**Background**

A nuclear service group looks after the pools of several reactors. Spanners, bolts and nuts fall in during outages and must come out before fuel is moved. Long poles are slow and expose people. The group wants a tethered underwater crawler with a camera and a gripping arm, worked from the poolside. It needs 10 a year.

**Goals**

- Lift objects of up to 1 kg and 35 mm across the grip, from an M8 nut to a 200 mm hand tool.
- Reach the floor 250 mm ahead of its own front edge.
- Stand with 1 kg at full reach, ahead or to either side, on floors that fall by up to 5°.
- Drive at 8 m/min, turn on the spot and cross weld beads and plate edges 10 mm high.
- Show a lit colour picture up to 80° to either side and, looking ahead, from 10° below level to 40° above it. The operator must see the grip on the floor.
- Keep hold of the load when power fails.
- Let another tool take the arm's place at the poolside without opening a sealed space.

**Constraints**

- Demineralised or borated water, 20 m deep; IP68.
- 10 Gy/h, for 5000 hours in all.
- Passes a gate 230 mm wide with the arm ahead.
- At most 17 kg in air. It is lowered and recovered, load included, by its tether.
- The tether is 12 mm thick and 30 m long, with an aramid braid. The existing console supplies 24 V DC at up to 15 A, holds the motor drivers and keeps the position counts.
- It is rinsed and wiped after each job. Nothing may come loose in the pool.

# The design

**What the pool asks for**

At 20 m the water presses with 0.2 MPa; I test at 0.3. The dose adds up to 10 × 5000 = 50 kGy, so seals are EPDM (good for about 500 kGy) and the plastic bushes PPSU (1 MGy). The motor drivers stay in the console.

The hard case is 1 kg held out sideways: the load wants to tip a light, narrow machine.

**Running gear inside a 230 mm gate**

| Option | Result |
|---|---|
| Tracks | Belts and tensioners trap contaminated grit |
| Four wheels | All the weight scrubs 112 mm from the middle in a turn |
| Six wheels | A third of the weight sits on the middle axle, so turning takes a third less |

I take six 100 mm wheels, 112 mm apart and 198 mm over the tyres. Lamp and camera make the whole 203 mm wide.

A motor across the hull for each wheel doesn't fit: the motor is 110.5 mm long and the hull 106 mm wide inside. So one motor a side lies lengthwise and turns the rear axle through 2:1 bevel gears. Spur gears carry the drive forward. One idler between axles would be 78 mm across in a room 48 mm high, and two would reverse the next wheel. Three of 26 teeth fit.

Each axle runs in two bearings behind two lip seals.

**Keeping it upright**

The crawler weighs about 78 N under water (a 13.8 kg budget less 5.8 litres). I estimate that 11.5 N at full sideways reach tips it; 1 kg of steel weighs 8.6 N there. The belly plate is therefore 5.6 mm stainless steel. Aluminium would be 1.07 kg lighter and take 1.07 × 9.81 × 95 / 464 = 2.1 N of the 2.9 N margin. Under 0.2 MPa the plate bears 0.75 × 0.2 × (106 / 5.6)² = 54 MPa, and in the test at 0.3 it bears 81 of the 205 MPa at which it yields.

**One pan axis for eyes and arm**

An arm on the hull would need a slewing drive of its own. I put it on top of the camera head, so one pan drive turns both and the camera follows the gripper. Lamp and camera tilt on a shaft through the head; the arm doesn't tilt with them.

The lamp is a 35 W halogen bulb, which has no semiconductor to lose to radiation. It stays off in air. Left on by mistake it could burn the hand that wipes it, so its supply runs through a pressure switch in the hump's wall. The contact opens at 0.03 ± 0.01 MPa, 2 to 4 m down, and cold air in the hull shifts that by about 0.5 m. It is still to be tried by raising the crawler with the lamp left on. A vacuum test of the hull closes the contact too, so the tether stays unplugged then.

The arm stands on a foot with a 30 mm locating bore and four M3 screws outside the head's seal. Those screws and one plug on the hump free it.

**Joints that hold without power**

Planetary gears alone would need brakes. A single-start worm of module 0.8 on a 10 mm pitch diameter has a lead angle of 4.6° and locks above a friction of about 0.08. Pan, tilt, shoulder and elbow use it; the wrist, which carries far less, has a planetary gearbox alone.

At the shoulder's 9.5 N m peak, a 24 mm worm wheel on the joint itself would take 790 N on its teeth. A 17:46 spur stage after the worm cuts that to 290 N, friction aside, and makes 81:1 in all.

| Axis | Needs | Drive gives |
|---|---|---|
| Wheels, each side | 2.5 N m, turning in air at friction 0.8 | 5.5 N m |
| Pan | about 0.8 N m on a 5° fall | 2.3 N m |
| Tilt | 0.6 N m | 2.3 N m |
| Shoulder | 6.5 N m: 4.3 load, 2.2 arm | 8 N m |
| Elbow | 3.3 N m | 6 N m |
| Wrist | 0.4 N m, 1 kg 40 mm off axis | 0.5 N m |
| Jaws | 9.8 N held by friction | about 40 N grip |

The shoulder motor gives 0.8 N m, so 6.5 N m needs only 6.5 / (81 × 0.8) = 10% efficiency. At the peak the gear's key bears about 100 MPa, and the bush beside it 520 / (15 × 5.3) = 6.5 MPa. The wrist bearings, 11 mm apart, carry about 550 N each at the elbow's peak, so I choose them by static rating, about 840 N.

The pan wheel sits on a tolerance ring that slips at 4 to 5.5 N m, or 7 to 10 N at the gripper. A snagged arm then slips before it strips teeth.

**Fingers for nuts and spanners**

An M4 screw pulls a rod with 450 N, and links swing the fingers shut: 450 / 2 × 9 / 50 = 40 N. On a slim tool the load then needs a friction of only 9.8 / 80 = 0.12. One finger is 11 mm wide, the other a 38 mm fork that steadies a long tool. A bar across its tips stops small parts falling through.

At 35 mm each finger leans outwards by about 19°. With flat pads a round object of 1 kg would need a friction of tan 19° + 9.8 / (80 × cos 19°) = 0.47, which wet rubber can't be trusted to give. So the fingers are hollowed at 40° behind the pads, and the pads bend 7 mm into the hollow. With the object against the rod's nose, the bend lies 5 mm below its middle and pushes it up with 2 × 46 × 5 / 17.5 = 26 N, against a weight of 9.8 N. Over the floor an upright forearm brings the nose onto the object while the tips are still 4 mm up.

**Ten a year: cut from stock**

Moulds and castings don't pay at this number.

| Pieces | Material | Process and what it asks |
|---|---|---|
| Hull, head, arm links | aluminium 6061-T6 | Milled, and hollowed from one open side; pocket corners take the cutter's radius |
| Axles, carriers, column, tail | stainless steel 316 | Turned, the column also milled square; seal tracks ground |
| Belly plate | stainless steel 316 | Laser-cut, ground flat for its O-ring |
| Axle gears | alloy steel 42CrMo4 | Hobbed |
| Arm gears | steel 16MnCr5 | Hobbed, case-hardened |
| Idlers, link bushes, worm frames | phosphor bronze | Turned, hobbed or milled; run on steel without liners |
| Tyres | EPDM | Turned from tube |
| Gaskets, finger pads | EPDM | Laser-cut from sheet; the pads are bent as they are bonded |

Hard anodising closes a bore by 0.04 mm, so mating shafts are cut smaller by that much. Motors, worm sets, bevel gears, bearings, seals, glands, connectors and the pressure switch are bought. A sheet-metal scoop is screwed to the nose.

**Cables and the tether**

The aramid braid is potted in a cone inside the tail, so the copper carries no weight. Lifting 14.9 kg and the 1 kg load by the gland's end puts 156 N × 183 mm on the tail's 22 / 14 mm neck: 33 MPa, or about 100 of 205 MPa with a notch factor of 3.

A board in the hull fuses each motor. Head leads rise through the hollow column and lie in a loop that gives with the pan. Short 5 mm jumpers cross the arm joints and unplug at each link. All motors and the lamp together draw about 7 A.

**Building and opening it**

The pressure switch is screwed into the hump from inside. Column and hump go on first, then the axle cartridges from the sides, and gears, motors and board through the open belly. The head is lowered onto the column; lamp and camera are plugged in before its lid closes. Arm drives are built on the bench and lowered into their links. Wheels come last. Hull, head, lamp, camera and both arm links each have a plug for a vacuum test; the forearm has none and is tested through its hose. Threads are set with threadlocker.

**Check against the brief**

| Target | Verdict |
|---|---|
| 1 kg, 35 mm wide | To be tested: the pads open 38 mm at their bend and carry a round object of 35 mm from below, but only if it is taken against the rod's nose; held lower, it needs a friction of 0.47. The grip is still to be tried wet, on an M8 nut too |
| Floor 250 mm ahead | Met: about 318 mm |
| Full reach on a 5° fall | To be tested: estimated limits are 7° sideways and 24° nose down |
| 8 m/min | Met: 9.4, or 8.3 with 2.9 V lost in the tether at full motor load; that load means 220 N at the tyres, far more than a level floor asks |
| Turning on the spot | Met on torque: 2.5 of 5.5 N m a side |
| 10 mm beads | Clearance met: the scoop stands 16 mm above the floor; climbing on wet steel to be tested |
| View 80° aside, −10° to 40° ahead | Met: 90°, −12° to 45° |
| Grip in view | To be tested: at 250 mm it lies 14° below the lens axis at full down tilt, and 12° beside it. The lens's angle isn't fixed yet and must take in both under water |
| Holds without power | To be tested: greased worms come close to the locking limit, and the wrist has only its 400:1 gearbox to hold it; an axis that creeps needs a brake on its motor. The jaws' M4 screw, at 3.6°, locks above a friction of about 0.06 and is tried with them |
| Tool change | Met: four screws and a plug |
| 20 m, IP68 | To be tested at 0.3 MPa |
| Demineralised or borated water | Not shown: stainless steel touches anodised aluminium, so corrosion where the coat is scratched has to be tested in both |
| 50 kGy | Seals and bushes met; missed by camera, encoders and board, whose ordinary semiconductors seldom outlast 1 kGy, or 1000 / 10 = 100 hours. Before release they must give way to radiation-hardened types, which are still to be tested and may have to count as consumables. Still to be worked out are which camera, regulators and line drivers of this size bear 50 kGy, and whether the console can count from resolvers, which hold no semiconductor |
| 5000 hours of wear | Open: the lives of bulb, motors and lip seals must be worked out, and which of them become spares |
| 230 mm gate | Met: 203 mm |
| 17 kg | Met: 13.8 kg budget; the sum of the pieces is nearer 14.9 |
| Recovery by tether | To be tested: the tail's neck bears 33 MPa, but the potting's hold on the braid is unproven |
| Tether and console | Met: about 7 of 15 A |
| Rinsing, nothing loose | To be tested on the first unit |

The model doesn't have one change needed before release yet: it still has ordinary semiconductors in camera, encoders and board.

Weak spots:

- Steep ramps are out. From a level floor the scoop touches at about 10°, and the tail at about 18°.
- The lamp's pressure switch closes only by 0.05 MPa, so the lamp may stay dark in less than about 5 m of water. I have to ask the group whether it works that shallow; if so, the switch must close earlier.
- The tails of lamp and camera swing over the hump. The console must lower the highest tilt from 45° to level as the head pans from 40° to 90°. Whether the existing one can is an open question to the group; if not, the hump must change, as lower tilt stops would lose the 40° ahead.
- Position counts are relative, so each axis of head and arm is homed against a stop, and the pan again after a slip.

design.py (build123d, millimetres) builds the pieces and their assembly, and ends with product, the parts list, where each made piece names the folder of its shop programs. Its other words: bodies: what moves as one, the first standing still; joins: how the copies of a body hold; joints: a tree, each at 0 in the pose drawn; loops: pins that close a linkage; couples: gears, screws, belts and cables; rolls: how it runs on the floor; cables: drawn only; order: each copy with the way it comes from, and how far; show: about six seconds of the product at work; along: threaded on before the wire is fixed; yearly: how many are made in a year; spec: the ratings, loads, sizes and flows of such a product; drives: what moves each axis; tools: tool points with their payload. Part 1 of 5:

FILE: design.py
"""Six-wheeled underwater crawler with a pan-tilt camera head and a gripping arm, for reactor pools."""

import math
from collections import defaultdict, namedtuple
from functools import cache

from build123d import *


# ---------------------------------------------------------------- pose, in degrees
PAN = 15
TILT = -1.5  # camera and lamp, up from level
SHOULDER = 28.5  # upper arm, up from level
ELBOW = 2.5  # forearm, opened from square

# ---------------------------------------------------------------- shop standards
PITCH = {2: 0.4, 2.5: 0.45, 3: 0.5, 4: 0.7, 5: 0.8, 6: 1}  # ISO 261 coarse
CLEARANCE = {2: 2.4, 2.5: 2.9, 3: 3.4, 4: 4.5}  # ISO 273 medium
SINK = 2.24  # ISO 10642 head, in screw diameters
SLIP, RUN, PRESS = 0.02, 0.04, 0.04  # off a located shaft, off a running shaft, onto a pressed one; a bush is bored larger by what pressing closes it
COAT = 0.04  # hard anodising closes a bore or slot by so much; it comes off the shaft where the seat keeps its coat
LEAD_IN = 0.4
CORD, CORD_GROOVE, CORD_DEPTH = 1.5, 2, 1.15  # O-ring cord and its groove
THIN_CORD, THIN_GROOVE, THIN_DEPTH, THIN_LAND = 1, 1.3, 0.8, 0.9  # O-rings of lid and covers; the land is from the room to the cord's middle
RELIEF = 2.5  # length of a thread relief that holds an O-ring
RING_LEAD = (0.8, 0.7)  # 30 degree lead-in of a bore that an O-ring enters: how much wider its mouth is, and its length
SEAL_LEAD = (1.4, 1.2)  # the same for an O-ring in a groove, which stands 0.7 over its shaft's diameter
PILOT_L, PILOT_FIT, PILOT_STEP, PILOT_SEAL, PILOT_END = 7, 0.1, 2, 10, 13.5  # sealed spigots, from the shoulder; the O-ring lies on a smaller step, clear of the screw holes
PILOT_SCREW, PILOT_SCREW_Z = (2.5, 8), 4  # their radial screws, which hold and clock them
SEAL_GAP, SEAL_RECESS = 0.2, 2.4  # over a sealed shaft's diameter: the bore that clears it, and the groove of its O-ring
DOWEL_D, DOWEL_L = 2.5, 10  # ISO 2338
DOWEL_SLOT_RUN, DOWEL_SLOT_LEAD = 0.1, 0.3  # the rear dowel's slot in a lid or cover: how far it runs each way, and its lead-in
CIRCLIPS = {6: (5.7, 0.7, 2.4), 8: (7.6, 0.8, 3.2), 12: (11.5, 1, 3.3)}  # DIN 471: groove, thickness, lug
KEYS = {3: (1.8, 1.4), 4: (2.5, 1.8), 5: (3, 2.3)}  # DIN 6885: depth in shaft and hub
KEY_LENGTH = 8
BEARINGS = {"626": (6, 19, 6), "6800": (10, 19, 5), "6801": (12, 21, 5), "6802": (15, 24, 5), "6901": (12, 24, 6)}
GLAND_THREAD, GLAND_HEIGHT, JUMPER_D = 8, 12, 5  # M8 x 1 glands

Hole = namedtuple("Hole", "kind at way d depth blind pitch", defaults=(False, 0))
Section = namedtuple("Section", "outside inside edge", defaults=((), LEAD_IN))
PLUS_X, PLUS_Y, PLUS_Z = (1, 0, 0), (0, 1, 0), (0, 0, 1)
MINUS_X, MINUS_Y, MINUS_Z = (-1, 0, 0), (0, -1, 0), (0, 0, -1)
SIDES = (-1, 1)


def tapped(at, way, d, depth, blind=True, pitch=0):
    return Hole("tap", at, way, d, depth, blind, pitch or PITCH[d])


def polar(radius, angle):
    return radius * math.cos(math.radians(angle)), radius * math.sin(math.radians(angle))


def stepped(start, *steps):
    """Corners (diameter, z) of a row of cylinders, each given as (diameter, where it ends)."""
    corners = []
    for d, end in steps:
        corners += [(d, start), (d, end)]
        start = end
    return corners


def ring_groove(d, start):
    """Steps of an O-ring groove in a shaft of diameter d."""
    return (d, start), (round(d - 2 * CORD_DEPTH, 1), start + CORD_GROOVE)


def clip_groove(d, face):
    """Step of a circlip groove that ends at face."""
    return CIRCLIPS[d][0], face


def port(thread, mouth, length):
    """Corners of a threaded mouth with a lead-in and a smooth seat for the O-ring in the plug's relief."""
    return [(thread + 0.4 + RING_LEAD[0], mouth), *stepped(mouth + RING_LEAD[1], (thread + 0.4, mouth + RELIEF), (thread, mouth + length))]


def pilot(d, shoulder):
    """Steps of a sealed spigot."""
    sealed = d - PILOT_STEP - PILOT_FIT
    return (d - PILOT_FIT, shoulder + PILOT_L), (sealed, shoulder + PILOT_SEAL), ring_groove(d - PILOT_STEP, shoulder + PILOT_SEAL)[1], (sealed, shoulder + PILOT_END)


def pilot_bore(d, mouth):
    """Corners of its seat, with a 30 degree cone into the bore that the O-ring seals on."""
    return [*stepped(mouth, (d, mouth + PILOT_L + 0.2)), (d - PILOT_STEP, mouth + PILOT_L + PILOT_STEP)]


def pilot_frames(across, shoulder, angles):
    """Where the screws of a spigot pass a diameter; z points outward."""
    return [frame((*polar(across / 2, a), shoulder + PILOT_SCREW_Z), (*polar(1, a), 0), PLUS_Z) for a in angles]


def pilot_sinks(across, d, shoulder, angles):
    return [Hole("sink", tuple(point(at)), tuple(way(at, MINUS_Z)), PILOT_SCREW[0], (across - d) / 2 + 0.5) for at in pilot_frames(across, shoulder, angles)]


def pilot_threads(across, d, shoulder, angles):
    m, length = PILOT_SCREW
    return [tapped(tuple(point(at)), tuple(way(at, MINUS_Z)), m, length - (across - d) / 2 + 0.8) for at in pilot_frames(d, shoulder, angles)]


# ---------------------------------------------------------------- chassis
WHEEL_D, AXLE_PITCH, HALF_WIDTH = 100, 112, 99
AXLE_Z = WHEEL_D / 2
AXLES = (-AXLE_PITCH, 0, AXLE_PITCH)
NOSE, STERN, HULL_SIDE, KEEL, DECK = -142, 145, 63, 29, 81
HULL_WALL, DECK_T = 10, 4
BELLY_STOCK, BELLY_T = 6, 5.6  # both faces of the plate are ground flat, to Ra 0.8, for its O-ring
BELLY_GAP = 0.5  # each long edge of the plate clears the carriers' flanges, which hang below the keel
HULL_CORNER, DECK_CHAMFER, NOSE_CHAMFER, POCKET_CORNER = 4, 3, 16, 6.5
NOSE_STEP, RIB, RIB_LOW = -119, (-56, -45), 69.5  # the ceiling drops under the sloped nose and at a rib; both carry the board
STERN_BOSS = (127, 18)  # thick wall for the tail socket
SEAL_LAND = 2  # from the hull's mouth to the middle of its O-ring
BELLY_SCREWS = [(x, s * 59.2) for x in (-134, -84, -28, 28, 84, 137) for s in SIDES] + [(x, s * 30) for x in (NOSE + 3.8, STERN - 3.8) for s in SIDES]
TEST_PLUG, PLUG_L = 4, 5  # M4 leak-test port in each compartment
HULL_PLUG, PROBE = (STERN, 40, 66), (-10, -20)

GEAR_MODULE, AXLE_TEETH, IDLER_TEETH, GEAR_WIDTH, BACKLASH = 1, 34, 26, 8, 0.1
FIRST_IDLER = GEAR_MODULE * (AXLE_TEETH + IDLER_TEETH) / 2
IDLERS = [axle + FIRST_IDLER + k * GEAR_MODULE * IDLER_TEETH for axle in AXLES[:2] for k in range(3)]
BEVEL_TEETH, BEVEL_PINION_TEETH, BEVEL_FACE = 40, 20, 6  # case-hardened: at 7 N m the flanks bear 990 of 1470 MPa
MOTOR_KEY, MOTOR_KEY_Z = (3, 12), 13  # width and length of the pinion's key, and its place on the motor's shaft
MOTOR_Y, MOTOR_FACE, MOTOR_PILOT, MOTOR_PCD = 19.5, 77, 22, 28  # drive motors
BRACKET_T, BRACKET_LOW, BRACKET_TOP, BRACKET_SIDE, BRACKET_SCREWS = 8, 34, 65, 39.5, (-35.5, 35.5)
BRACKET_PINS, BRACKET_PIN_D, BRACKET_PIN_OUT, LOOM_ARCH = (-24, 24), 4, 3, (10, 2)  # the arch's half width and height

# Stations along an axle, from the middle of the hull
AXLE_D, SEAL_D, SEAL_OD, SEAL_W, STUD_D = 12, 17, 28, 7, 8
SEAL_TRACK, SEAL_BLEND = (67.6, 80.3), 2  # plunge-ground to Ra 0.4; the lips ride onto it over a blended 24 degree cone at the wheel's end, to DIN 3760
AXLE_SHOULDERS = (14, 15)  # against the bearing's inner ring, and against the hub
STUD_HEAD, STUD_RECESS = 14, 12  # the stud's head closes on an O-ring in a recess of the hull
GEAR_IN, CARRIER_IN, OUTER_BEARING, FLANGE_OUT, SEAL_IN, CARRIER_OUT, HUB_SEAT, HUB_BOSS = 42, 51, 60, 66, 66.6, 81, 82.5, 95
BEVEL_IN, BEVEL_KEY = 28.5, 37
WHEEL_KEY, WHEEL_KEY_Z = (4, 10), 89.7  # stands in the water: A4, square-ended, in an open keyway; it bears 78 MPa at 7 N m
CARRIER_D, CARRIER_SEAL, CARRIER_FLANGE, CARRIER_SCREWS = 30, 57.5, 44, [polar(19, a) for a in (90, 210, 330)]
RIM_D, DISH_D, DISH_FLOOR, DISH_FILLET, BOSS_D, HUB_IN = 74, 70, 92.5, 4, 30, 66.5
TYRE_W, TYRE_SHOULDER = 20, 4
TREAD_BLOCKS, TREAD_GAP, TREAD_DEPTH, TREAD_LENGTH, TREAD_SHOULDER = 24, 5, 3, 14, 2
HUB_SCREW_D, HUB_SCREW_T, HUB_THREAD, SLOT_W, SLOT_DEPTH = 25, 4, 5, 2, 1.5

HUMP_FRONT, HUMP_BACK, HUMP_SIDE, HUMP_TOP, HUMP_SLOPE, HUMP_CORNER = -27, 118.5, 33, 138, 29, 4
HUMP_ROOM, HUMP_CEILINGS = (-2, 22.5), ((86, 134), (98, 121), (109, 109))  # front and side; back and height of each step
HUMP_SEAL = (-9, 116, 30.7, 5)  # front, back, side and corner of its O-ring
HUMP_SCREWS = [(x, s * 26.2) for x in (2, 38, 70, 106) for s in SIDES]  # from inside
DECK_WINDOW = (96, 108, 12)  # wire way under the arm's socket: front, back, side
SOCKET_DOWN, SOCKET_THREAD = 12.5, 16  # arm connector on the slope, M16 x 1.5
SWITCH_AT, SWITCH_THREAD, SWITCH_NIPPLE, SWITCH_L = (54, 106), 10, 9, 32  # the lamp's pressure switch, M10 x 1, in the right wall: x and z, thread and its length, body
BOARD_X, BOARD_L, BOARD_W, BOARD_T, STANDOFF = -88, 84, 72, 1.6, 10  # it hangs parts down over the belly plate
BOARD_HOLES, VIDEO_PLUG = [(a * 37, b * 17) for a in SIDES for b in SIDES], (37, 28)

SCOOP_LIP, SCOOP_SIDE, SCOOP_LOW, SCOOP_TOP, SHEET = -210, 62, 16, 67, 1.5
SCOOP_SAG, SCOOP_TIP, SCOOP_SCREWS = 7, 2.5, [(s * 27, 56) for s in SIDES]

TAIL_SEAT, TAIL_RISE, TAIL_D, TAIL_THREAD, SLEEVE_THREAD = (141, 0, 53), 9, 42, 24, 36
SLEEVE_START, SLEEVE_TAPER, SLEEVE_END, SLEEVE_NOSE, TETHER_THREAD, TETHER_D = 70, 149, 162, 30, 20, 12
INSERT_D, INSERT_SEAT, INSERT_FACE = 26, 62, 82  # tether connector
SLEEVE_FLOOR, ANCHOR_CONE, ANCHOR_NECK = SLEEVE_TAPER - 2, (113, 134), 16

PAN_X, COLUMN_W, COLUMN_CORNER, COLUMN_TOP = -32, 38, 7, 139.5
COLUMN_SPIGOT, COLUMN_SEAL, COLUMN_SCREWS = 14, 33.5, [polar(12, a) for a in (45, 135, 225, 315)]
COLUMN_BORE, COLUMN_STEP, SPINDLE_BORE = 9, 135, 6.5  # the wire way
PAN_STOP_R, PIN_D, STOP_DEPTH = 14, 3, 1.5

# ---------------------------------------------------------------- gearing of the four pivots
# A ground worm runs in a throated bronze wheel, in radiation-proof polyphenyl ether grease. Its lead angle is 4.6 degrees, so it locks itself.
# Pan and tilt: 25:1. At a friction of 0.1 the motor's 0.45 N m give 3.3 N m, at 0.17 they give 2.2; camera and lamp need 0.6.
#   The pan wheel sits on a tolerance ring, which slips at 4 to 5.5 N m (7 to 10 N at the gripper): the teeth then bear 70 of 100 MPa at the root.
#   The slip torque is checked at assembly, and the pan is homed again after a slip.
# Shoulder and elbow: 30:1, then case-hardened spur gears of 17 and 46 teeth, 81:1 in all.
#   1 kg at full reach (6.5 N m) takes 0.33, 0.55 or 0.8 of the motor's 0.8 N m at a friction of 0.1, 0.17 or 0.24.
#   At the peak of 9.5 N m the spur teeth bear 1210 of 1470 MPa on the flank and 330 of 860 at the root, and the keys 90 and 100 MPa.
#   A knock of 20 N m from outside leaves all teeth under their yield stress.
WORM_MODULE, WORM_D, WORM_HALF, WORM_HUB, WORM_JOURNAL, WORM_PIN_D = 0.8, 10, 5, 8.5, 5, 1.5
HEAD_TEETH, ARM_TEETH = 25, 30
HEAD_OFFSET, ARM_OFFSET = [(WORM_MODULE * teeth + WORM_D) / 2 for teeth in (HEAD_TEETH, ARM_TEETH)]
WORM_LEAD = math.pi * WORM_MODULE
WASHER_D, WASHER_T, WORM_SEAT, WORM_END, WORM_SEAT_D = 8, 1, 16, 21.2, 4
WHEEL_HALF, WHEEL_HUB, SHAFT_D = 3, 6.1, 12
CLUTCH_D, CLUTCH_W, CLUTCH_T, CLUTCH_WAVES, CLUTCH_BITE = 13.5, 6, 0.2, 14, 0.1  # the tolerance ring's recess, width, strip and waves, and how far they are squeezed
PAD, FRAME_TOP, FRAME_SIDE, FRAME_CORNER, FRAME_FILLET = 6.2, 4, 8.3, 3.2, 2.1  # the worm frame, from its worm's axis
FRAME_FRONT, FRAME_FLANGE, FRAME_BACK, COUPLING_D = -15.3, 27, 30, 7.5
FRAME_SCREWS, FRAME_DOWEL_OUT = ((-12.1, 5.1), (12.6, -5.1)), 5
FRAME_DOWELS = [(x, -y) for x, y in FRAME_SCREWS]
FRAME_DOWEL_FIT = 0.03  # the dowels are pressed into the housing, and the frame is reamed to a slip fit on them
ARM_MOTOR_PILOT, ARM_MOTOR_PCD, SMALL_PILOT, SMALL_PCD, SMALL_SHAFT = 8, 17, 6, 12, 3
SPUR_MODULE, PINION_TEETH, OUTPUT_TEETH, SPUR_FACE, SPUR_BACKLASH = 0.8, 17, 46, (4.3, 11.3), 0.04
LAY_D, LAY_KEY, LAY_ANGLE, WORM_SLANT = 10, (3, 10), 16, 8  # the slant brings the motor back to the link's middle
LAY_AT = polar(SPUR_MODULE * (PINION_TEETH + OUTPUT_TEETH) / 2, LAY_ANGLE)

# ---------------------------------------------------------------- head, about the pan axis
BOX_FRONT, BOX_BACK, BOX_SIDE, BOX_LOW, BOX_RIM, BOX_TOP, BOX_CORNER = -62, 100, 30, 140, 186, 192, 8
BOX_ROOM, BOX_FLOOR = (-57, 93.5, 23.5, 5.2), 144
BOX_CUT, ROOM_CUT = 25, 21  # the box runs on along the pan motor on the right, and its left rear corner is cut off
BOX_BEVEL, LID_SUNK, LID_SUNK_D = 1.5, 1.3, 6  # its upper and lower edge; the lid's screws are sunk clear of it
PAN_WHEEL_Z, TOP_BEARING, WIRE_WINDOW = 159.7, 185, (169, 181, 6)
PAN_PAD, RING_RELIEF, LID_RELIEF = PAN_WHEEL_Z - PAD, 20, (15, 5.5)  # the reliefs clear the inner rings
LOW_BEARING = PAN_WHEEL_Z - WHEEL_HUB - BEARINGS["6802"][2]
TILT_X, TILT_Z, TILT_WHEEL_Y, OPTIC_Y = -39, 162.5, -15, 65
TILT_PAD = TILT_Z + HEAD_OFFSET + PAD
TILT_SHAFT_END, TILT_FLAT, BUSH_L, BUSH_WALL = 42, 5, 5.3, 1.5
TILT_BUSH_D, TILT_BUSH_FLANGE, TILT_BUSH_IN, TILT_BUSH_SEAL = 18, (22, 1), 22.5, 26
CLAMP_FACE = BOX_SIDE + TILT_BUSH_FLANGE[1] + 0.1
TILT_STOP, TILT_STOP_DEPTH, TILT_PIN_IN = 9, 2, 5.2  # the stop pin stands so far below and beside the tilt axis
LID_SCREWS = [(x, s * 27) for x in (-53, 26, 66) for s in SIDES] + [(BOX_BACK - 3, 8)]
LID_DOWELS, LID_DOWEL_OUT = ((-31.5, -27.2), (48, 27.2)), 3.5
LID_SLOT_DEPTH = 4  # of the rear dowel's slot in the lid
FOOT_SCREWS = [(x, s * 27.2) for x in (-40, -6) for s in SIDES]
BOX_GLANDS = {-1: (16, -BOX_SIDE, 158.5), 1: (38, BOX_SIDE, 149)}  # elbows of the lamp's and the camera's jumper; the second lies under the pan motor
SWIVEL_BEND, SWIVEL_MOUTH, SWIVEL_NIPPLE = 7.5, 12.5, 7  # from the wall to an elbow's upright, and from its thread to its mouth; its nipple lines the whole wall
BOX_PLUG = (BOX_BACK, 8, 170)
FOOT_FRONT, FOOT_BACK, FOOT_T, SPIGOT_X, SPIGOT_D, SPIGOT_H = -47, 18, 4, -23, 30, 1.5  # tool mount
SPIGOT_FIT = 0.1  # off the spigot, with room for its own coat and the foot's
BOND_SCREW = (SPIGOT_X, -BOX_SIDE, 189)  # on the lid's edge; it takes the bonding lead of a tool
NECK_FRONT, NECK_BACK, NECK_SCREWS = -42, 19, ((-1.5, -2), (11, -2))

# Lamp and camera, forward from the tilt axis
BARREL_D, BARREL_END, BAND_D, BAND_HALF, CAP_PILOT, CAP_END, BLOCK_END, CAP_CABLE = 44, -19, 48, 11.5, 39, -34, -56, -45
BLOCK_HALF, BLOCK_LOW, BLOCK_HIGH, BLOCK_FACET = 8, -12, 16, 4
CAP_PLUG, CAP_FLAT = (0, 21, -29), -24  # the test plug stands on a flat on top of the cap
CAP_SCREWS, CAMERA_SCREWS = (90, 270), (0, 90, 180, 270)
LAMP_D, LAMP_CONE, BEZEL_D, BEZEL_BACK, BEZEL_FRONT, BEZEL_THREAD = 60, (13, 44), 78, 90, 108, 70
LAMP_GLASS_D, LAMP_GLASS_Z, GLASS_T = 62, 100, 4
GASKET_T, GASKET_GAP = 0.6, 0.5  # cushions of the glasses, free and squeezed
GASKET_BITE = (GASKET_T - GASKET_GAP) / 2
REFLECTOR_RINGS, REFLECTOR_BACK, REFLECTOR_MOUTH, REFLECTOR_THROAT, HOLDER_PCD = 13, 52, 53, 28, 20
CAMERA_W, CAMERA_BACK, CAMERA_FRONT, CAMERA_NOSE, CAMERA_EDGE, CAMERA_PILOT = 68, 37, 112, 11, 2, 60
WINDOW_THREAD, WINDOW_D, WINDOW_Z, MODULE_FACE = 44, 39, 102, CAMERA_BACK + PILOT_END
MODULE_SCREWS = [polar(14, a) for a in (45, 135, 225, 315)]
CLAMP_BLOCK, CLAMP_SLIT, CLAMP_SCREW_X, CLAMP_SCREW_Z = (-11.5, 19), (10.5, 11.5), 28.7, 8.3

# ---------------------------------------------------------------- arm; x runs from a link's pivot towards its motor
SHOULDER_X, SHOULDER_Z, UPPER_ARM, BASE_BACK, BASE_CORNER = -117.5, 226, 167, 145.5, 2
LINK_HALF, LINK_SIDE, LINK_NOSE, LINK_CORNER, LINK_INNER = 23, 15, -22, 14, 11.5
COVER_END, GEAR_ROOM, MOTOR_ROOM, MOTOR_WELL = 136, (-19.5, 36, 20.5), (133, 17.2), 54  # the cover is on the far side
COVER_SCREWS = [(x, s * z) for x, z in ((-15.6, 17.5), (43, 20.4), (86, 20.4), (129, 20.4)) for s in SIDES]
COVER_DOWELS, COVER_DOWEL_OUT = ((50, 20.7), (120, -20.7)), 3.2
COVER_PLUG, COVER_BUSH_L, COVER_BOSS = (127, 0), 2.5, 22
HEAD_D, CROSS_D, CROSS_KEY, LIP, BIG_CORD = 20, 15, (5, 12), 1.2, 1.8  # cross shaft
OUTPUT_CORNER, KEY_EDGE = 0.6, 0.4  # radius of the output gear's inside corners, and the chamfer of its key
# A tongue on each end of the cross shaft lies in a slot of the fork's cheek: the flanks bear 75 MPa at 9.5 N m, and 157 of 240 at 20 N m
TONGUE_W, TONGUE_H, TONGUE_LEAD, SLOT_RUN_OUT = 7, 2, 0.5, 6
FORK_IN, FORK_OUT, THROAT, FORK_STEP, FORK_PCD, FORK_ANGLES, STOP_R = 15.5, 20, 26.5, 31, 14.5, (0, 120, 240), 18
STEP_BEVEL, ELBOW_RING = 2, (41, 37, 0.6)  # the edge of a fork's step; outside, inside and depth of the shallow groove round the elbow
STOP_THREAD, STOP_D, STOP_GROOVE = 6, 4.5, 2  # the stop screw's pin and the depth of its groove
SHOULDER_RANGE, ELBOW_RANGE, TILT_RANGE, SWING = (-20, 90), (-60, 90), (-12, 45), 90  # any lower, and the bezel would meet the front tyres
# Lamp and camera swing their tails over the hump, so the console interlocks pan and tilt: it lowers the view before it pans past each limit
TILT_INTERLOCK = ((40, TILT_RANGE[1]), (60, 12), (85, 3), (SWING, 0))  # up to this pan either way, the highest tilt; looking down is free at every pan
BASE_GLAND, ARM_GLANDS = 62, (66, 93)
BLOCK_OUT, BLOCK_H, CHEEK_R, FOREARM_X, ELBOW_CLOCK = 52, 12, 15.5, -39.5, -30
CROSS_SCREW_Z, CROSS_SCREW_OFF, BLOCK_SET_Z, BLOCK_BEVEL, ROLL_STOP_R = 7, 5.8, 2.5, 1, 9.5

# Forearm, down from the middle of the elbow block
COLLAR_D, COLLAR_TOP, ROLL_BEARING, TUBE_TOP, TUBE_D, TUBE_BORE, TUBE_END = 25, 12.5, 16.5, 33.5, 19, 16.2, 152
LUG_R, LUG_W, LUG_T, LUG_ANGLES = 15, 6.6, 4, (0, 90, 180, 270)
CUP_D, CUP_L, CUP_FLOOR, CUP_SUNK, SPINDLE_D, SPINDLE_HEAD = 19, 7.5, 2.5, 2, 10, 4.5
CUP_GAP = 0.15  # the pressed cups stand clear of the tube, so that its flanges close on their O-rings
CUP_RECESS = CUP_SUNK + CUP_GAP
ROLL_D, ROLL_CONE, ROLL_SPREAD = 12, (3, 5.7), 11  # the spindle under its seal, the lead-in to it, and the bearings' distance
TUBE_GLAND, GLAND_BOSS_D, GLAND_BOSS_RUN, GLAND_BOSS_LOW, GLAND_BOSS_TOP = 95.5, 12, 6, 7, 14.8  # the boss is an oblong pad that runs towards the elbow
GRIP_D, GRIP_LUG, YOKE_TOP, YOKE_END, YOKE_SIDE = 22, 6, 189, 207, 11
YOKE_EDGE = ((12, YOKE_TOP), (15.5, YOKE_TOP + 7), (18, YOKE_END))
YOKE_RIB, YOKE_SCREW_Y, YOKE_SCREW_UP = (9, 0.8), 5, 3.5  # where the ribs on the yoke's faces begin, and their height; two button screws blank the threads for a tool on each edge
GRIP_BEARING = TUBE_END - CUP_SUNK + CUP_L
ROD_D, ROD_TOP, ROD_HEAD, ROD_NOSE, ROD_END, ROD_PIN = 8, 177, 209, 218, 245, (4, 214)
ROD_BUSH_D, ROD_BUSH_L = 12, 10
HEAD_HALF, NOSE_HALF, JAW_HALF, NOSE_ROUND = 7.3, 5, 4, 2
NOSE_SLOTS, NOSE_SLOT_W, NOSE_SLOT_DEPTH = ((227, 232), (236, 242)), 1.5, 1
LEAD_THREAD, LEAD_END, NUT_THREAD, NUT_HEAD, NUT_SPIGOT = 4, 186, 6, 5, 7.5
JAW_PIVOT, LEVER, LINK_W, LINK_T, LINK_GAP, LINK_EYE, PIVOT_D = (17, 227), (-7.5, 5), 6.4, 3, 0.1, 2, 4
LINK_RUN = [JAW_PIVOT[k] + LEVER[k] - ROD_PIN[k] for k in (0, 1)]
JAW_LINK = math.hypot(*LINK_RUN)
TANG, TANG_SCREW, FINGER_BACK, FINGER_TIP, FINGER_PAD, FINGER_HALF, PRONGS = (16, 25), 20.5, 3.5, 50, -14.5, 5.5, (12, 19)
GRIP_PAD, GRIP_PAD_T, GRIP_PAD_PROUD = (41, 48.8), 1.5, 0.8  # rubber pads: from and to along the finger, thickness, height over the lip
HOLLOW, GRIP_PAD_LEG = 40, 7  # slope of the fingers' hollow, and how far the pads reach into it, under a round object
JAW_STROKE = (-0.5, 3.4)  # shut to 45 mm open; 450 N on the pushrod grip with 39 N


# ================================================================ sketches and features
def outline(*corners):
    """A polygon; a third number rounds that corner."""
    with BuildSketch() as sketch:
        Polygon(*[c[:2] for c in corners], align=None)
        for corner in corners:
            if len(corner) > 2 and corner[2]:
                fillet(sketch.vertices().sort_by_distance((*corner[:2], 0))[0], corner[2])
    return sketch.sketch


def rect(x0, x1, y0, y1, radius=0):
    return outline((x0, y0, radius), (x1, y0, radius), (x1, y1, radius), (x0, y1, radius))


def mirrored(*half):
    """A polygon that is symmetric about the x axis."""
    return outline(*half, *[(c[0], -c[1], *c[2:]) for c in reversed(half)])


def disc(d, x=0, y=0):
    with BuildSketch() as sketch, Locations((x, y)):
        Circle(d / 2)
    return sketch.sketch


def slot(a, b, width):
    with BuildSketch() as sketch:
        SlotCenterPoint(((a[0] + b[0]) / 2, (a[1] + b[1]) / 2), b, width)
    return sketch.sketch


def arc_slot(radius, first, last, width):
    with BuildSketch() as sketch:
        SlotArc(Edge.make_circle(radius, start_angle=first, end_angle=last), width)
    return sketch.sketch


def grown(sketch, amount):
    with BuildSketch() as larger:
        add(sketch)
        offset(amount=amount)
    return larger.sketch


def track(front, back, side, corner):
    return rect(front, back, -side, side, corner)


def seal_groove(line, width=CORD_GROOVE):
    """The groove of an O-ring that is laid along the edge of a sketch."""
    return grown(line, width / 2) - grown(line, -width / 2)


def along_z(sketch, z0, z1, mode=Mode.ADD):
    extrude(Pos(0, 0, z0) * sketch, amount=z1 - z0, dir=PLUS_Z, mode=mode)


def along_y(sketch, y0, y1, mode=Mode.ADD):
    """The sketch is drawn in x and z."""
    extrude(Plane.XZ.offset(-y0) * sketch, amount=y1 - y0, dir=PLUS_Y, mode=mode)


def along_x(sketch, x0, x1, mode=Mode.ADD):
    """The sketch is drawn in y and z."""
    extrude(Plane.YZ.offset(x0) * sketch, amount=x1 - x0, dir=PLUS_X, mode=mode)


def half_section(section):
    """Radius against z of a turned piece, with a chamfer on each end of its outside and its bore."""
    def broken(corners, sign):
        corners = [(c[0] / 2, *c[1:]) for c in corners]
        for end, way in ((0, 1), (-1, -1)):
            here, beside = corners[end], corners[end + way]
            if section.edge and len(here) == 2 and abs(here[0] - beside[0]) < 1e-6:
                pair = [(here[0] - sign * section.edge, here[1]), (here[0], here[1] + way * section.edge)]
                corners = pair + corners[1:] if way > 0 else corners[:-1] + pair[::-1]
        return corners
    outside = broken(section.outside, 1)
    inside = broken(section.inside, -1) if section.inside else [(0, outside[0][1]), (0, outside[-1][1])]
    corners = outside + inside[::-1]
    return outline(*[c for c, before in zip(corners, corners[-1:] + corners) if math.dist(c[:2], before[:2]) > 1e-6])


def turned(section, mode=Mode.ADD):
    revolve(Plane.XZ * half_section(section), Axis.Z, mode=mode)


def pilot_depth(hole):
    """How deep the tapping drill goes, to its full diameter."""
    return hole.depth + 2 * hole.pitch


def hole_cutter(hole):
    r, deep = hole.d / 2, hole.depth
    corners = [(r, 0), (r, deep)]
    if hole.kind == "sink":
        r = CLEARANCE[hole.d] / 2
        corners = [(SINK * hole.d / 2, 0), (r, SINK * hole.d / 2 - r), (r, deep)]
    elif hole.kind in ("ream", "bore", "mouth"):
        corners = [(r + 0.3, 0), (r, 0.3), (r, deep)]
    elif hole.kind == "lead":
        corners = [(r + SEAL_LEAD[0] / 2, 0), (r, deep)]
    elif hole.kind == "tap" and hole.blind:
        r, deep = (hole.d - hole.pitch) / 2, pilot_depth(hole)
        corners += [(r, hole.depth), (r, deep)]
    point = deep + r * math.tan(math.radians(20)) * (hole.blind and hole.kind != "bore")
    face = Face(Wire.make_polygon([(x, 0, z) for x, z in [(0, 0), *corners, (0, point)]]))
    return Plane(hole.at, z_dir=hole.way) * Solid.revolve(face, 360, Axis.Z)


def drill(holes):
    add([hole_cutter(hole) for hole in holes], mode=Mode.SUBTRACT)


def seal_lead(hole):
    """The lead-in at the mouth of a bore that an O-ring is pushed into."""
    return hole._replace(kind="lead", depth=SEAL_LEAD[1])


def key_seat(width, z, length=KEY_LENGTH, d=SHAFT_D):
    """A closed keyway in a shaft, on +x."""
    reach = (length - width) / 2
    along_x(slot((0, z - reach), (0, z + reach), width), d / 2 - KEYS[width][0], d / 2 + PRESS, Mode.SUBTRACT)


def keyway(width, z0, z1, d=SHAFT_D, corner=0, coat=0):
    along_z(track(0, d / 2 + KEYS[width][1], (width + coat) / 2, corner), z0, z1, Mode.SUBTRACT)


def flank(module, teeth, radius, backlash):
    """Half the angle that a 20 degree involute tooth spans at a radius."""
    def involute(a):
        return math.tan(a) - a
    pitch, pressure = module * teeth / 2, math.radians(20)
    base = pitch * math.cos(pressure)
    return math.degrees((math.pi * module / 2 - backlash) / (2 * pitch) + involute(pressure) - involute(math.acos(min(base / radius, 1))))


def gear_wire(module, teeth, backlash):
    """Involute teeth, the first one on +x."""
    pitch = module * teeth / 2
    root, tip = pitch - 1.25 * module, pitch + module
    start = max(root, pitch * math.cos(math.radians(20)))
    edges = []
    for k in range(teeth):
        middle = 360 * k / teeth
        up, down = [[polar(r, middle + s * flank(module, teeth, r, backlash)) for r in (start, (start + tip) / 2, tip)] for s in SIDES]
        foot = flank(module, teeth, start, backlash)
        feet = [polar(root, middle - foot), polar(root, middle + foot), polar(root, middle + 360 / teeth - foot)]
        edges += [Edge.make_three_point_arc(*up), Edge.make_line(up[2], down[2]), Edge.make_three_point_arc(*down[::-1]), Edge.make_line(feet[1], feet[2])]
        if start > root:
            edges += [Edge.make_line(feet[0], up[0]), Edge.make_line(down[0], feet[1])]
    return Wire(edges)


def cut_teeth(module, teeth, z0, z1, backlash=BACKLASH):
    along_z(Face(gear_wire(module, teeth, backlash)), z0, z1)


def frame(origin, z, x=None):
    return Plane(origin, x_dir=x, z_dir=z).location


ORIGIN, FLIP = (0, 0, 0), Rot(180, 0, 0)


def up(z):
    return Pos(0, 0, z)


def point(at, local=ORIGIN):
    return [round(v, 4) for v in (at * Pos(*local)).position]


def way(at, local=PLUS_Z):
    return [round(v, 6) for v in (at * Pos(*local)).position - at.position]


def dowel_hole(at, into, out, d=DOWEL_D):
    """The seat of a dowel that stands out so far."""
    return Hole("ream", at, into, d, DOWEL_L - out + 0.5, True)


# ================================================================ hull
TAIL = frame(TAIL_SEAT, (polar(1, TAIL_RISE)[0], 0, polar(1, TAIL_RISE)[1]), PLUS_Y)
TAIL_WAY = tuple(-TAIL.z_axis.direction)
INNER_SIDE = HULL_SIDE - HULL_WALL
BELLY_SEAL = (NOSE + HULL_WALL - SEAL_LAND, STERN - HULL_WALL + SEAL_LAND, INNER_SIDE + SEAL_LAND, POCKET_CORNER + SEAL_LAND)
STANDOFF_HOLES = [tapped((BOARD_X + x, y, RIB_LOW), PLUS_Z, 3, 7) for x, y in BOARD_HOLES]
CARRIER_SEATS = [Hole("bore", (x, s * HULL_SIDE, AXLE_Z), (0, -s, 0), CARRIER_D, HULL_WALL + 1) for x in AXLES for s in SIDES]
STUD_RECESSES = [Hole("recess", (x, s * HULL_SIDE, AXLE_Z), (0, -s, 0), STUD_RECESS, CORD_DEPTH) for x in IDLERS for s in SIDES]
HULL_HOLES = [
    *CARRIER_SEATS,
    *[tapped((x + a, s * HULL_SIDE, AXLE_Z + b), (0, -s, 0), 3, 6) for x in AXLES for s in SIDES for a, b in CARRIER_SCREWS],
    *[Hole("ream", (x, s * (HULL_SIDE - CORD_DEPTH), AXLE_Z), (0, -s, 0), STUD_D, HULL_WALL - CORD_DEPTH) for x in IDLERS for s in SIDES],
    *[tapped((x, y, KEEL), PLUS_Z, 3, 7.4) for x, y in BELLY_SCREWS],
    *[tapped((MOTOR_FACE + BRACKET_T / 2, y, BRACKET_TOP), PLUS_Z, 4, 10.2) for y in BRACKET_SCREWS],
    *[dowel_hole((MOTOR_FACE + BRACKET_T / 2, y, BRACKET_TOP), PLUS_Z, BRACKET_PIN_OUT, BRACKET_PIN_D) for y in BRACKET_PINS],
    Hole("ream", (PAN_X, 0, DECK), MINUS_Z, COLUMN_SPIGOT, DECK_T),
    *[Hole("drill", (PAN_X + x, y, DECK), MINUS_Z, CLEARANCE[4], DECK_T) for x, y in COLUMN_SCREWS],
    *[Hole("drill", (x, y, DECK), MINUS_Z, CLEARANCE[3], DECK_T) for x, y in HUMP_SCREWS],
    *[tapped((NOSE, y, z), PLUS_X, 4, 5.7) for y, z in SCOOP_SCREWS],
    tapped(HULL_PLUG, MINUS_X, TEST_PLUG, HULL_WALL, False),
    tapped(TAIL_SEAT, TAIL_WAY, TAIL_THREAD, 17, False, 1.5),
]


def hull_plan():
    return rect(NOSE, STERN, -HULL_SIDE, HULL_SIDE, HULL_CORNER)


def hull_room(front, back=None):
    """The room inside the hull, back to a rib or to the stern with its boss."""
    r = POCKET_CORNER
    if back:
        return rect(front, back, -INNER_SIDE, INNER_SIDE, r)
    stern, (boss, side) = STERN - HULL_WALL, STERN_BOSS
    return mirrored((front, INNER_SIDE, r), (stern, INNER_SIDE, r), (stern, side + 6, r), (boss, side - 2, r))


@cache
def make_hull():
    tail_port = plain_turned(Section(port(TAIL_THREAD, 0, RELIEF)[:3], edge=0))
    with BuildPart() as hull:
        along_z(hull_plan(), KEEL, DECK)
        chamfer(hull.edges().group_by(Axis.Z)[-1], DECK_CHAMFER)
        along_y(outline((NOSE, DECK - NOSE_CHAMFER), (NOSE + NOSE_CHAMFER, DECK), (NOSE, DECK)), -HULL_SIDE, HULL_SIDE, Mode.SUBTRACT)
        along_z(hull_room(NOSE + HULL_WALL), KEEL, BRACKET_TOP, Mode.SUBTRACT)
        along_z(hull_room(NOSE + HULL_WALL, MOTOR_FACE), BRACKET_TOP, RIB_LOW, Mode.SUBTRACT)
        for front, back in ((NOSE_STEP, RIB[0]), (RIB[1], MOTOR_FACE)):
            along_z(hull_room(front, back), RIB_LOW, DECK - DECK_T, Mode.SUBTRACT)
        along_z(hull_room(MOTOR_FACE + BRACKET_T), BRACKET_TOP, DECK - DECK_T, Mode.SUBTRACT)
        along_z(seal_groove(track(*BELLY_SEAL)), KEEL, KEEL + CORD_DEPTH, Mode.SUBTRACT)
        along_z(seal_groove(track(*HUMP_SEAL)), DECK - CORD_DEPTH, DECK, Mode.SUBTRACT)
        along_z(disc(COLUMN_SEAL + CORD_GROOVE, PAN_X) - disc(COLUMN_SEAL - CORD_GROOVE, PAN_X), DECK - CORD_DEPTH, DECK, Mode.SUBTRACT)
        along_z(track(*DECK_WINDOW, 4), DECK - DECK_T, DECK, Mode.SUBTRACT)
        extrude(TAIL * disc(TAIL_D + 1), amount=12, dir=TAIL.z_axis.direction, mode=Mode.SUBTRACT)  # spot face
        add(TAIL * FLIP * tail_port, mode=Mode.SUBTRACT)
        drill(HULL_HOLES + STANDOFF_HOLES)
        drill(STUD_RECESSES + [seal_lead(seat) for seat in CARRIER_SEATS])
    return hull.part


BELLY_HOLES = [Hole("drill", (x, y, BELLY_T), MINUS_Z, CLEARANCE[3], BELLY_T) for x, y in BELLY_SCREWS]


@cache
def make_belly_plate():
    with BuildPart() as plate:
        along_z(track(NOSE, STERN, HULL_SIDE - BELLY_GAP, HULL_CORNER), 0, BELLY_T)
        drill(BELLY_HOLES)
    return plate.part


SLOPE_TOP = HUMP_BACK - HUMP_SLOPE
SWITCH = frame((SWITCH_AT[0], HUMP_ROOM[1], SWITCH_AT[1]), MINUS_Y)
SOCKET = frame((SLOPE_TOP + polar(SOCKET_DOWN, 45)[0], 0, HUMP_TOP - polar(SOCKET_DOWN, 45)[1]), (1, 0, 1), PLUS_Y)
HUMP_HOLES = [
    *[tapped((x, y, DECK), PLUS_Z, 3, 7) for x, y in HUMP_SCREWS],
    tapped(tuple(SOCKET.position), tuple(-SOCKET.z_axis.direction), SOCKET_THREAD, 16, False, 1.5),
    tapped((SWITCH_AT[0], HUMP_SIDE, SWITCH_AT[1]), MINUS_Y, SWITCH_THREAD, HUMP_SIDE - HUMP_ROOM[1], False, 1),
]


@cache
def make_hump():
    """Holds the arm's socket and the slack of its loom."""
    notch, gap = PAN_X + COLUMN_W / 2 + 0.5, COLUMN_W / 2 + 0.5
    with BuildPart() as hump:
        along_z(mirrored((notch, gap, POCKET_CORNER), (HUMP_FRONT, gap, 2), (HUMP_FRONT, HUMP_SIDE, HUMP_CORNER), (HUMP_BACK, HUMP_SIDE, HUMP_CORNER)), DECK, HUMP_TOP)
        along_y(outline((SLOPE_TOP, HUMP_TOP), (HUMP_BACK, HUMP_TOP - HUMP_SLOPE), (HUMP_BACK, HUMP_TOP)), -HUMP_SIDE, HUMP_SIDE, Mode.SUBTRACT)
        for back, ceiling in HUMP_CEILINGS:
            along_z(rect(HUMP_ROOM[0], back, -HUMP_ROOM[1], HUMP_ROOM[1], POCKET_CORNER), DECK, ceiling, Mode.SUBTRACT)
        drill(HUMP_HOLES)
    return hump.part


@cache
def make_board():
    with BuildPart() as board:
        along_z(rect(-BOARD_L / 2, BOARD_L / 2, -BOARD_W / 2, BOARD_W / 2), 0, BOARD_T)
        drill([Hole("drill", (x, y, 0), PLUS_Z, 3.2, BOARD_T) for x, y in BOARD_HOLES])
    return board.part


SCOOP_HOLES = [Hole("drill", (NOSE, y, z), MINUS_X, CLEARANCE[4], SHEET) for y, z in SCOOP_SCREWS]
PAN_SIDE = SCOOP_SIDE - SHEET


@cache
def make_scoop_pan():
    with BuildPart() as pan:
        along_y(outline((SCOOP_LIP, SCOOP_LOW), (NOSE, SCOOP_LOW, 2 * SHEET), (NOSE, SCOOP_TOP), (NOSE - SHEET, SCOOP_TOP),
                        (NOSE - SHEET, SCOOP_LOW + SHEET, SHEET), (SCOOP_LIP, SCOOP_LOW + SHEET)), -PAN_SIDE, PAN_SIDE)
        drill(SCOOP_HOLES)
    return pan.part


@cache
def make_scoop_cheek():
    tip, top = (SCOOP_LIP, SCOOP_LOW + SCOOP_TIP), (NOSE - 3, SCOOP_TOP)
    with BuildPart() as cheek:
        with BuildSketch() as sketch:
            with BuildLine():
                Polyline(tip, (SCOOP_LIP, SCOOP_LOW), (NOSE, SCOOP_LOW), (NOSE, SCOOP_TOP), top)
                SagittaArc(tip, top, -SCOOP_SAG)
            make_face()
            fillet(sketch.vertices().sort_by_distance((NOSE, SCOOP_LOW, 0))[0], 2 * SHEET)
        extrude(amount=SHEET, dir=PLUS_Z)
    return cheek.part


SLEEVE_MOUTH = SLEEVE_START + 12
TAIL_SOCKET = Section(
    stepped(-11, (TAIL_THREAD, -RELIEF), (TAIL_THREAD - 2, 0), (TAIL_D, SLEEVE_START), (SLEEVE_THREAD - 2, SLEEVE_START + RELIEF), (SLEEVE_THREAD, SLEEVE_MOUTH)),
    stepped(-11, (14, INSERT_SEAT), (INSERT_D, SLEEVE_MOUTH)), 0.9)
SLEEVE = Section(
    [*stepped(SLEEVE_START, (TAIL_D, 81), (TAIL_D - 1, 82), (TAIL_D, 87), (TAIL_D - 1, 88), (TAIL_D, SLEEVE_TAPER)),
     (SLEEVE_NOSE, SLEEVE_END - 4), (SLEEVE_NOSE, SLEEVE_END)],
    [*port(SLEEVE_THREAD, SLEEVE_START, 14), *stepped(SLEEVE_START + 14, (SLEEVE_THREAD - 1.5, SLEEVE_FLOOR), (TETHER_THREAD, SLEEVE_END))])
ANCHOR = Section(
    stepped(SLEEVE_MOUTH + 0.3, (SLEEVE_THREAD - 1.8, SLEEVE_FLOOR)),
    [*stepped(SLEEVE_MOUTH + 0.3, (INSERT_D + 1, INSERT_FACE + 21.5), (INSERT_D - 1, ANCHOR_CONE[0])), *stepped(ANCHOR_CONE[1], (ANCHOR_NECK, SLEEVE_FLOOR))])


def plain_turned(section, holes=()):
    with BuildPart() as piece:
        turned(section)
        if holes:
            drill(holes)
    return piece.part


@cache
def make_tail_socket():
    return plain_turned(TAIL_SOCKET)


@cache
def make_tether_sleeve():
    return plain_turned(SLEEVE)


@cache
def make_tether_anchor():
    """The tether's aramid braid is potted in its cone, so that the robot hangs on the sleeve; it also keeps the plug in."""
    return plain_turned(ANCHOR)


# ================================================================ wheel drive
WHEEL_BEARING, CARRIER_SPIGOT = BEARINGS["6901"], CARRIER_D - COAT - SLIP
CARRIER = Section(
    stepped(CARRIER_IN, *ring_groove(CARRIER_SPIGOT, CARRIER_SEAL), (CARRIER_SPIGOT, HULL_SIDE), (CARRIER_FLANGE, FLANGE_OUT), (32, CARRIER_OUT)),
    stepped(CARRIER_IN, (WHEEL_BEARING[1], CARRIER_IN + WHEEL_BEARING[2]), (21, OUTER_BEARING), (WHEEL_BEARING[1], SEAL_IN), (SEAL_OD, CARRIER_OUT)))
CARRIER_HOLES = [Hole("drill", (x, y, FLANGE_OUT), MINUS_Z, CLEARANCE[3], FLANGE_OUT - HULL_SIDE) for x, y in CARRIER_SCREWS]
AXLE_END = HUB_BOSS - 0.5
AXLE_HOLES = [tapped((0, 0, AXLE_END), MINUS_Z, HUB_THREAD, 12.5)]


def axle_section(clip_face, stock=0):
    inner = stepped(clip_face - 2.5, (AXLE_D - SLIP, clip_face - 1.1), clip_groove(AXLE_D, clip_face), (AXLE_D - SLIP, CARRIER_IN), (AXLE_D, FLANGE_OUT))
    land = [(AXLE_SHOULDERS[0], FLANGE_OUT), (SEAL_D + stock, SEAL_TRACK[0]), (SEAL_D + stock, SEAL_TRACK[1], SEAL_BLEND), (AXLE_SHOULDERS[1], HUB_SEAT)]
    return Section([*inner, *land, *stepped(HUB_SEAT, (AXLE_D - COAT - SLIP, AXLE_END))])


GEAR_KEY = (GEAR_IN + CARRIER_IN) / 2
AXLE, AXLE_KEYS = axle_section(GEAR_IN), (GEAR_KEY,)

DRIVE_AXLE, DRIVE_AXLE_KEYS = axle_section(BEVEL_IN), (BEVEL_KEY, GEAR_KEY)
GEAR_OUT = GEAR_IN + GEAR_WIDTH
AXLE_GEAR = Section(stepped(GEAR_IN, (GEAR_MODULE * (AXLE_TEETH + 2), GEAR_OUT), (18, CARRIER_IN - 0.4), (15.6, CARRIER_IN)), stepped(GEAR_IN, (AXLE_D, CARRIER_IN)), 0)
IDLER = Section(stepped(GEAR_IN, (GEAR_MODULE * (IDLER_TEETH + 2), GEAR_OUT), (14, INNER_SIDE - 0.2)), stepped(GEAR_IN, (STUD_D, INNER_SIDE - 0.2)), 0)
STUD_CLIP = GEAR_IN - 0.1
STUD = Section(stepped(GEAR_IN - 2.2, (STUD_D - RUN, STUD_CLIP - 0.9), clip_groove(STUD_D, STUD_CLIP), (STUD_D - RUN, INNER_SIDE),
                       (STUD_D + PRESS, HULL_SIDE), (STUD_HEAD, HULL_SIDE + 1.5)))


@cache
def make_carrier():
    return plain_turned(CARRIER, CARRIER_HOLES)


def keyed_axle(section, keys):
    with BuildPart() as axle:
        turned(section)
        drill(AXLE_HOLES)
        for z in keys:
            key_seat(4, z)
        key_seat(WHEEL_KEY[0], WHEEL_KEY_Z, sum(WHEEL_KEY))
    return axle.part


@cache
def make_axle():
    return keyed_axle(AXLE, AXLE_KEYS)


@cache
def make_drive_axle():
    return keyed_axle(DRIVE_AXLE, DRIVE_AXLE_KEYS)


def gear(blank, module, teeth, key=0):
    """Teeth on the widest step of a turned blank."""
    tip = max(d for d, z in blank.outside)
    z0, z1 = [z for d, z in blank.outside if d == tip]
    hub = [(min(d, module * (teeth - 2.6)), z) for d, z in blank.outside]
    (bore, low), (_, high) = blank.inside
    with BuildPart() as wheel:
        cut_teeth(module, teeth, z0, z1)
        turned(Section(hub, edge=0))
        drill([Hole("ream", (0, 0, low), PLUS_Z, bore, high - low)])
        if key:
            keyway(key, low, high)
    return wheel.part


@cache
def make_axle_gear():
    return gear(AXLE_GEAR, GEAR_MODULE, AXLE_TEETH, 4)


@cache
def make_idler():
    return gear(IDLER, GEAR_MODULE, IDLER_TEETH)


@cache
def make_idler_stud():
    return plain_turned(STUD)


MOTOR_SCREWS = [polar(MOTOR_PCD / 2, a) for a in (45, 135, 225, 315)]
BRACKET_HOLES = [
    *[Hole("bore", (BRACKET_T, s * MOTOR_Y, AXLE_Z), MINUS_X, MOTOR_PILOT + 0.1, BRACKET_T) for s in SIDES],
    *[Hole("drill", (BRACKET_T, s * MOTOR_Y + y, AXLE_Z + z), MINUS_X, CLEARANCE[3], BRACKET_T) for s in SIDES for y, z in MOTOR_SCREWS],
    *[Hole("drill", (BRACKET_T / 2, y, BRACKET_LOW), PLUS_Z, CLEARANCE[4], BRACKET_TOP - BRACKET_LOW) for y in BRACKET_SCREWS],
]


@cache
def make_motor_bracket():
    """It slides towards the axle until two pins in the hull reach the ends of its slots, which sets the bevel mesh."""
    with BuildPart() as bracket:
        along_x(rect(-BRACKET_SIDE, BRACKET_SIDE, BRACKET_LOW, BRACKET_TOP), 0, BRACKET_T)
        along_x(rect(-LOOM_ARCH[0], LOOM_ARCH[0], BRACKET_LOW - 10, BRACKET_LOW + LOOM_ARCH[1], 5.5), 0, BRACKET_T, Mode.SUBTRACT)
        for y in BRACKET_PINS:
            along_z(slot((BRACKET_T / 2, y), (2 * BRACKET_T, y), BRACKET_PIN_D + SLIP), BRACKET_TOP - BRACKET_PIN_OUT - 0.2, BRACKET_TOP, Mode.SUBTRACT)
        drill(BRACKET_HOLES)
    return bracket.part


# ================================================================ wheels
HUB = Section(stepped(HUB_IN, (RIM_D - 0.1, HALF_WIDTH)), stepped(HUB_IN, (64, HUB_SEAT), (AXLE_D, HALF_WIDTH)))
TYRE = Section([(WHEEL_D, HALF_WIDTH - TYRE_W, TYRE_SHOULDER), (WHEEL_D, HALF_WIDTH, TYRE_SHOULDER)], stepped(HALF_WIDTH - TYRE_W, (RIM_D, HALF_WIDTH)), 0)
TREAD_TYRE = Section([(WHEEL_D, HUB_IN, TREAD_SHOULDER), (WHEEL_D, HALF_WIDTH, TREAD_SHOULDER)], stepped(HUB_IN, (RIM_D, HALF_WIDTH)), 0)
HUB_SCREW = Section(stepped(-11, (HUB_THREAD, -2), (HUB_THREAD - 1.5, 0), (HUB_SCREW_D, HUB_SCREW_T)), edge=0.7)


@cache
def make_wheel_hub():
    with BuildPart() as hub:
        turned(HUB)
        turned(Section([(DISH_D, DISH_FLOOR, DISH_FILLET), (DISH_D, HALF_WIDTH)], stepped(DISH_FLOOR, (BOSS_D, HALF_WIDTH)), 0), Mode.SUBTRACT)
        along_z(disc(BOSS_D), HUB_BOSS, HALF_WIDTH, Mode.SUBTRACT)
        keyway(4, HUB_SEAT, HUB_BOSS, coat=COAT)
    return hub.part


@cache
def make_tyre():
    return plain_turned(TYRE)


def tread_notches(stagger):
    """One shoulder's row of notches, each as the two ends of a radial slot."""
    floor = WHEEL_D / 2 - TREAD_DEPTH + TREAD_GAP / 2
    return [[polar(r, 360 / TREAD_BLOCKS * (k + stagger)) for r in (floor, floor + TREAD_GAP)] for k in range(TREAD_BLOCKS)]


@cache
def make_tread_tyre():
    with BuildPart() as tyre:
        turned(TREAD_TYRE)
        for stagger, z in ((0, HALF_WIDTH - TREAD_LENGTH), (0.5, HUB_IN)):
            along_z(Sketch([slot(a, b, TREAD_GAP).face() for a, b in tread_notches(stagger)]), z, z + TREAD_LENGTH, Mode.SUBTRACT)
    return tyre.part


@cache
def make_hub_screw():
    with BuildPart() as screw:
        turned(HUB_SCREW)
        along_z(rect(-HUB_SCREW_D, HUB_SCREW_D, -SLOT_W / 2, SLOT_W / 2), HUB_SCREW_T - SLOT_DEPTH, HUB_SCREW_T, Mode.SUBTRACT)
    return screw.part


# ================================================================ gearing of the pivots
WORM_SHAFT = Section(stepped(FRAME_FRONT + 1, (WORM_JOURNAL - RUN, WORM_SEAT), (WORM_SEAT_D - SLIP, WORM_END)), edge=0.3)
WORM_FLAT, WORM_PIN_Z = WORM_SEAT_D / 2 - 0.5, (WORM_HALF + WORM_HUB) / 2
WORM_SHAFT_HOLES = [Hole("drill", (WORM_JOURNAL / 2, 0, WORM_PIN_Z), MINUS_X, WORM_PIN_D, WORM_JOURNAL)]
THRUST_FACES = (-WORM_HALF - WASHER_T - 0.03, WORM_HUB + WASHER_T + 0.03)
COUPLING_END, COUPLING_FLAT, COUPLING_MOUTH = FRAME_FLANGE - 0.6, WORM_FLAT + SLIP, 4.6
COUPLING = Section(stepped(WORM_SEAT, (COUPLING_D, COUPLING_END)), edge=0.3)
LAY_FACE = (SPUR_FACE[0] - 0.2, SPUR_FACE[1] + 0.1)
LAY_ENDS, LAY_KEY_Z = (0.2 - PAD - BUSH_L, LINK_INNER + COVER_BUSH_L - 0.1), (LAY_FACE[0] - WHEEL_HUB) / 2
OUTPUT_HUB, OUTPUT_RECESS = 23.2, COVER_BOSS + 1


@cache
def make_worm_shaft():
    with BuildPart() as shaft:
        turned(WORM_SHAFT)
        along_z(rect(WORM_FLAT, WORM_SEAT_D, -WORM_SEAT_D, WORM_SEAT_D), WORM_SEAT, WORM_END, Mode.SUBTRACT)
        drill(WORM_SHAFT_HOLES)
    return shaft.part


@cache
def make_coupling():
    """Floats on the flats of the worm's shaft and the motor's, so that the gearbox feels torque alone."""
    with BuildPart() as coupling:
        turned(COUPLING)
        along_z(disc(WORM_SEAT_D) - rect(COUPLING_FLAT, WORM_SEAT_D, -WORM_SEAT_D, WORM_SEAT_D), WORM_SEAT, COUPLING_END, Mode.SUBTRACT)
        turned(Section([(COUPLING_MOUTH, WORM_SEAT), *stepped(WORM_SEAT + 1, (COUPLING_MOUTH - 2, COUPLING_END - 1)), (COUPLING_MOUTH, COUPLING_END)], edge=0), Mode.SUBTRACT)
    return coupling.part


def flange_screws(pcd):
    """The two of a gearbox's six holes that a driver reaches over the frame."""
    return tuple(polar(pcd / 2, s * 30) for s in SIDES)


def worm_frame_holes(pilot, pcd):
    return [
        *[Hole("sink", (x, y, FRAME_TOP), MINUS_Z, 2.5, FRAME_TOP + PAD) for x, y in FRAME_SCREWS],
        *[Hole("ream", (x, y, -PAD), PLUS_Z, DOWEL_D + FRAME_DOWEL_FIT, FRAME_TOP + PAD) for x, y in FRAME_DOWELS],
        Hole("ream", (FRAME_BACK, 0, 0), MINUS_X, pilot, FRAME_BACK - FRAME_FLANGE),
        Hole("ream", (WORM_SEAT - 0.2, 0, 0), MINUS_X, WORM_JOURNAL, WORM_SEAT - FRAME_FRONT),
        Hole("mouth", (FRAME_FRONT, 0, 0), PLUS_X, WORM_JOURNAL, 1),
        *[Hole("drill", (FRAME_BACK, y, z), MINUS_X, CLEARANCE[2], FRAME_BACK - FRAME_FLANGE) for z, y in flange_screws(pcd)],
    ]


def frame_seat(mount, screw_length):
    """The two threads and two dowel holes under a worm frame."""
    down = tuple(way(mount, MINUS_Z))
    return [*[tapped(tuple(point(mount, (x, y, -PAD))), down, 2.5, screw_length - FRAME_TOP - PAD + 0.7) for x, y in FRAME_SCREWS],
            *[dowel_hole(tuple(point(mount, (x, y, -PAD))), down, FRAME_DOWEL_OUT) for x, y in FRAME_DOWELS]]


def worm_frame(pilot, pcd):
    """One bronze block with both bearings of a worm, its thrust faces and the motor's seat; a dowel beside each bearing takes the thrust."""
    along_z(mirrored((FRAME_FRONT, FRAME_SIDE, FRAME_CORNER), (FRAME_BACK, FRAME_SIDE)), -PAD, FRAME_TOP)
    along_z(rect(FRAME_FLANGE, FRAME_BACK, -FRAME_SIDE, FRAME_SIDE), FRAME_TOP, pcd / 2 + 1.5)
    along_z(track(WORM_SEAT - 0.2, FRAME_FLANGE, COUPLING_D / 2 + 1.7, FRAME_FILLET), -PAD, FRAME_TOP, Mode.SUBTRACT)
    drill(worm_frame_holes(pilot, pcd))


@cache
def make_head_worm_frame():
    with BuildPart() as block:
        worm_frame(SMALL_PILOT, SMALL_PCD)
        along_z(rect(*THRUST_FACES, -HEAD_OFFSET, WORM_D / 2 + WORM_MODULE + 0.4, FRAME_FILLET), -PAD, FRAME_TOP, Mode.SUBTRACT)
        along_z(disc(BEARINGS["6802"][1] + 0.8, 0, -HEAD_OFFSET), -PAD, FRAME_TOP, Mode.SUBTRACT)
    return block.part
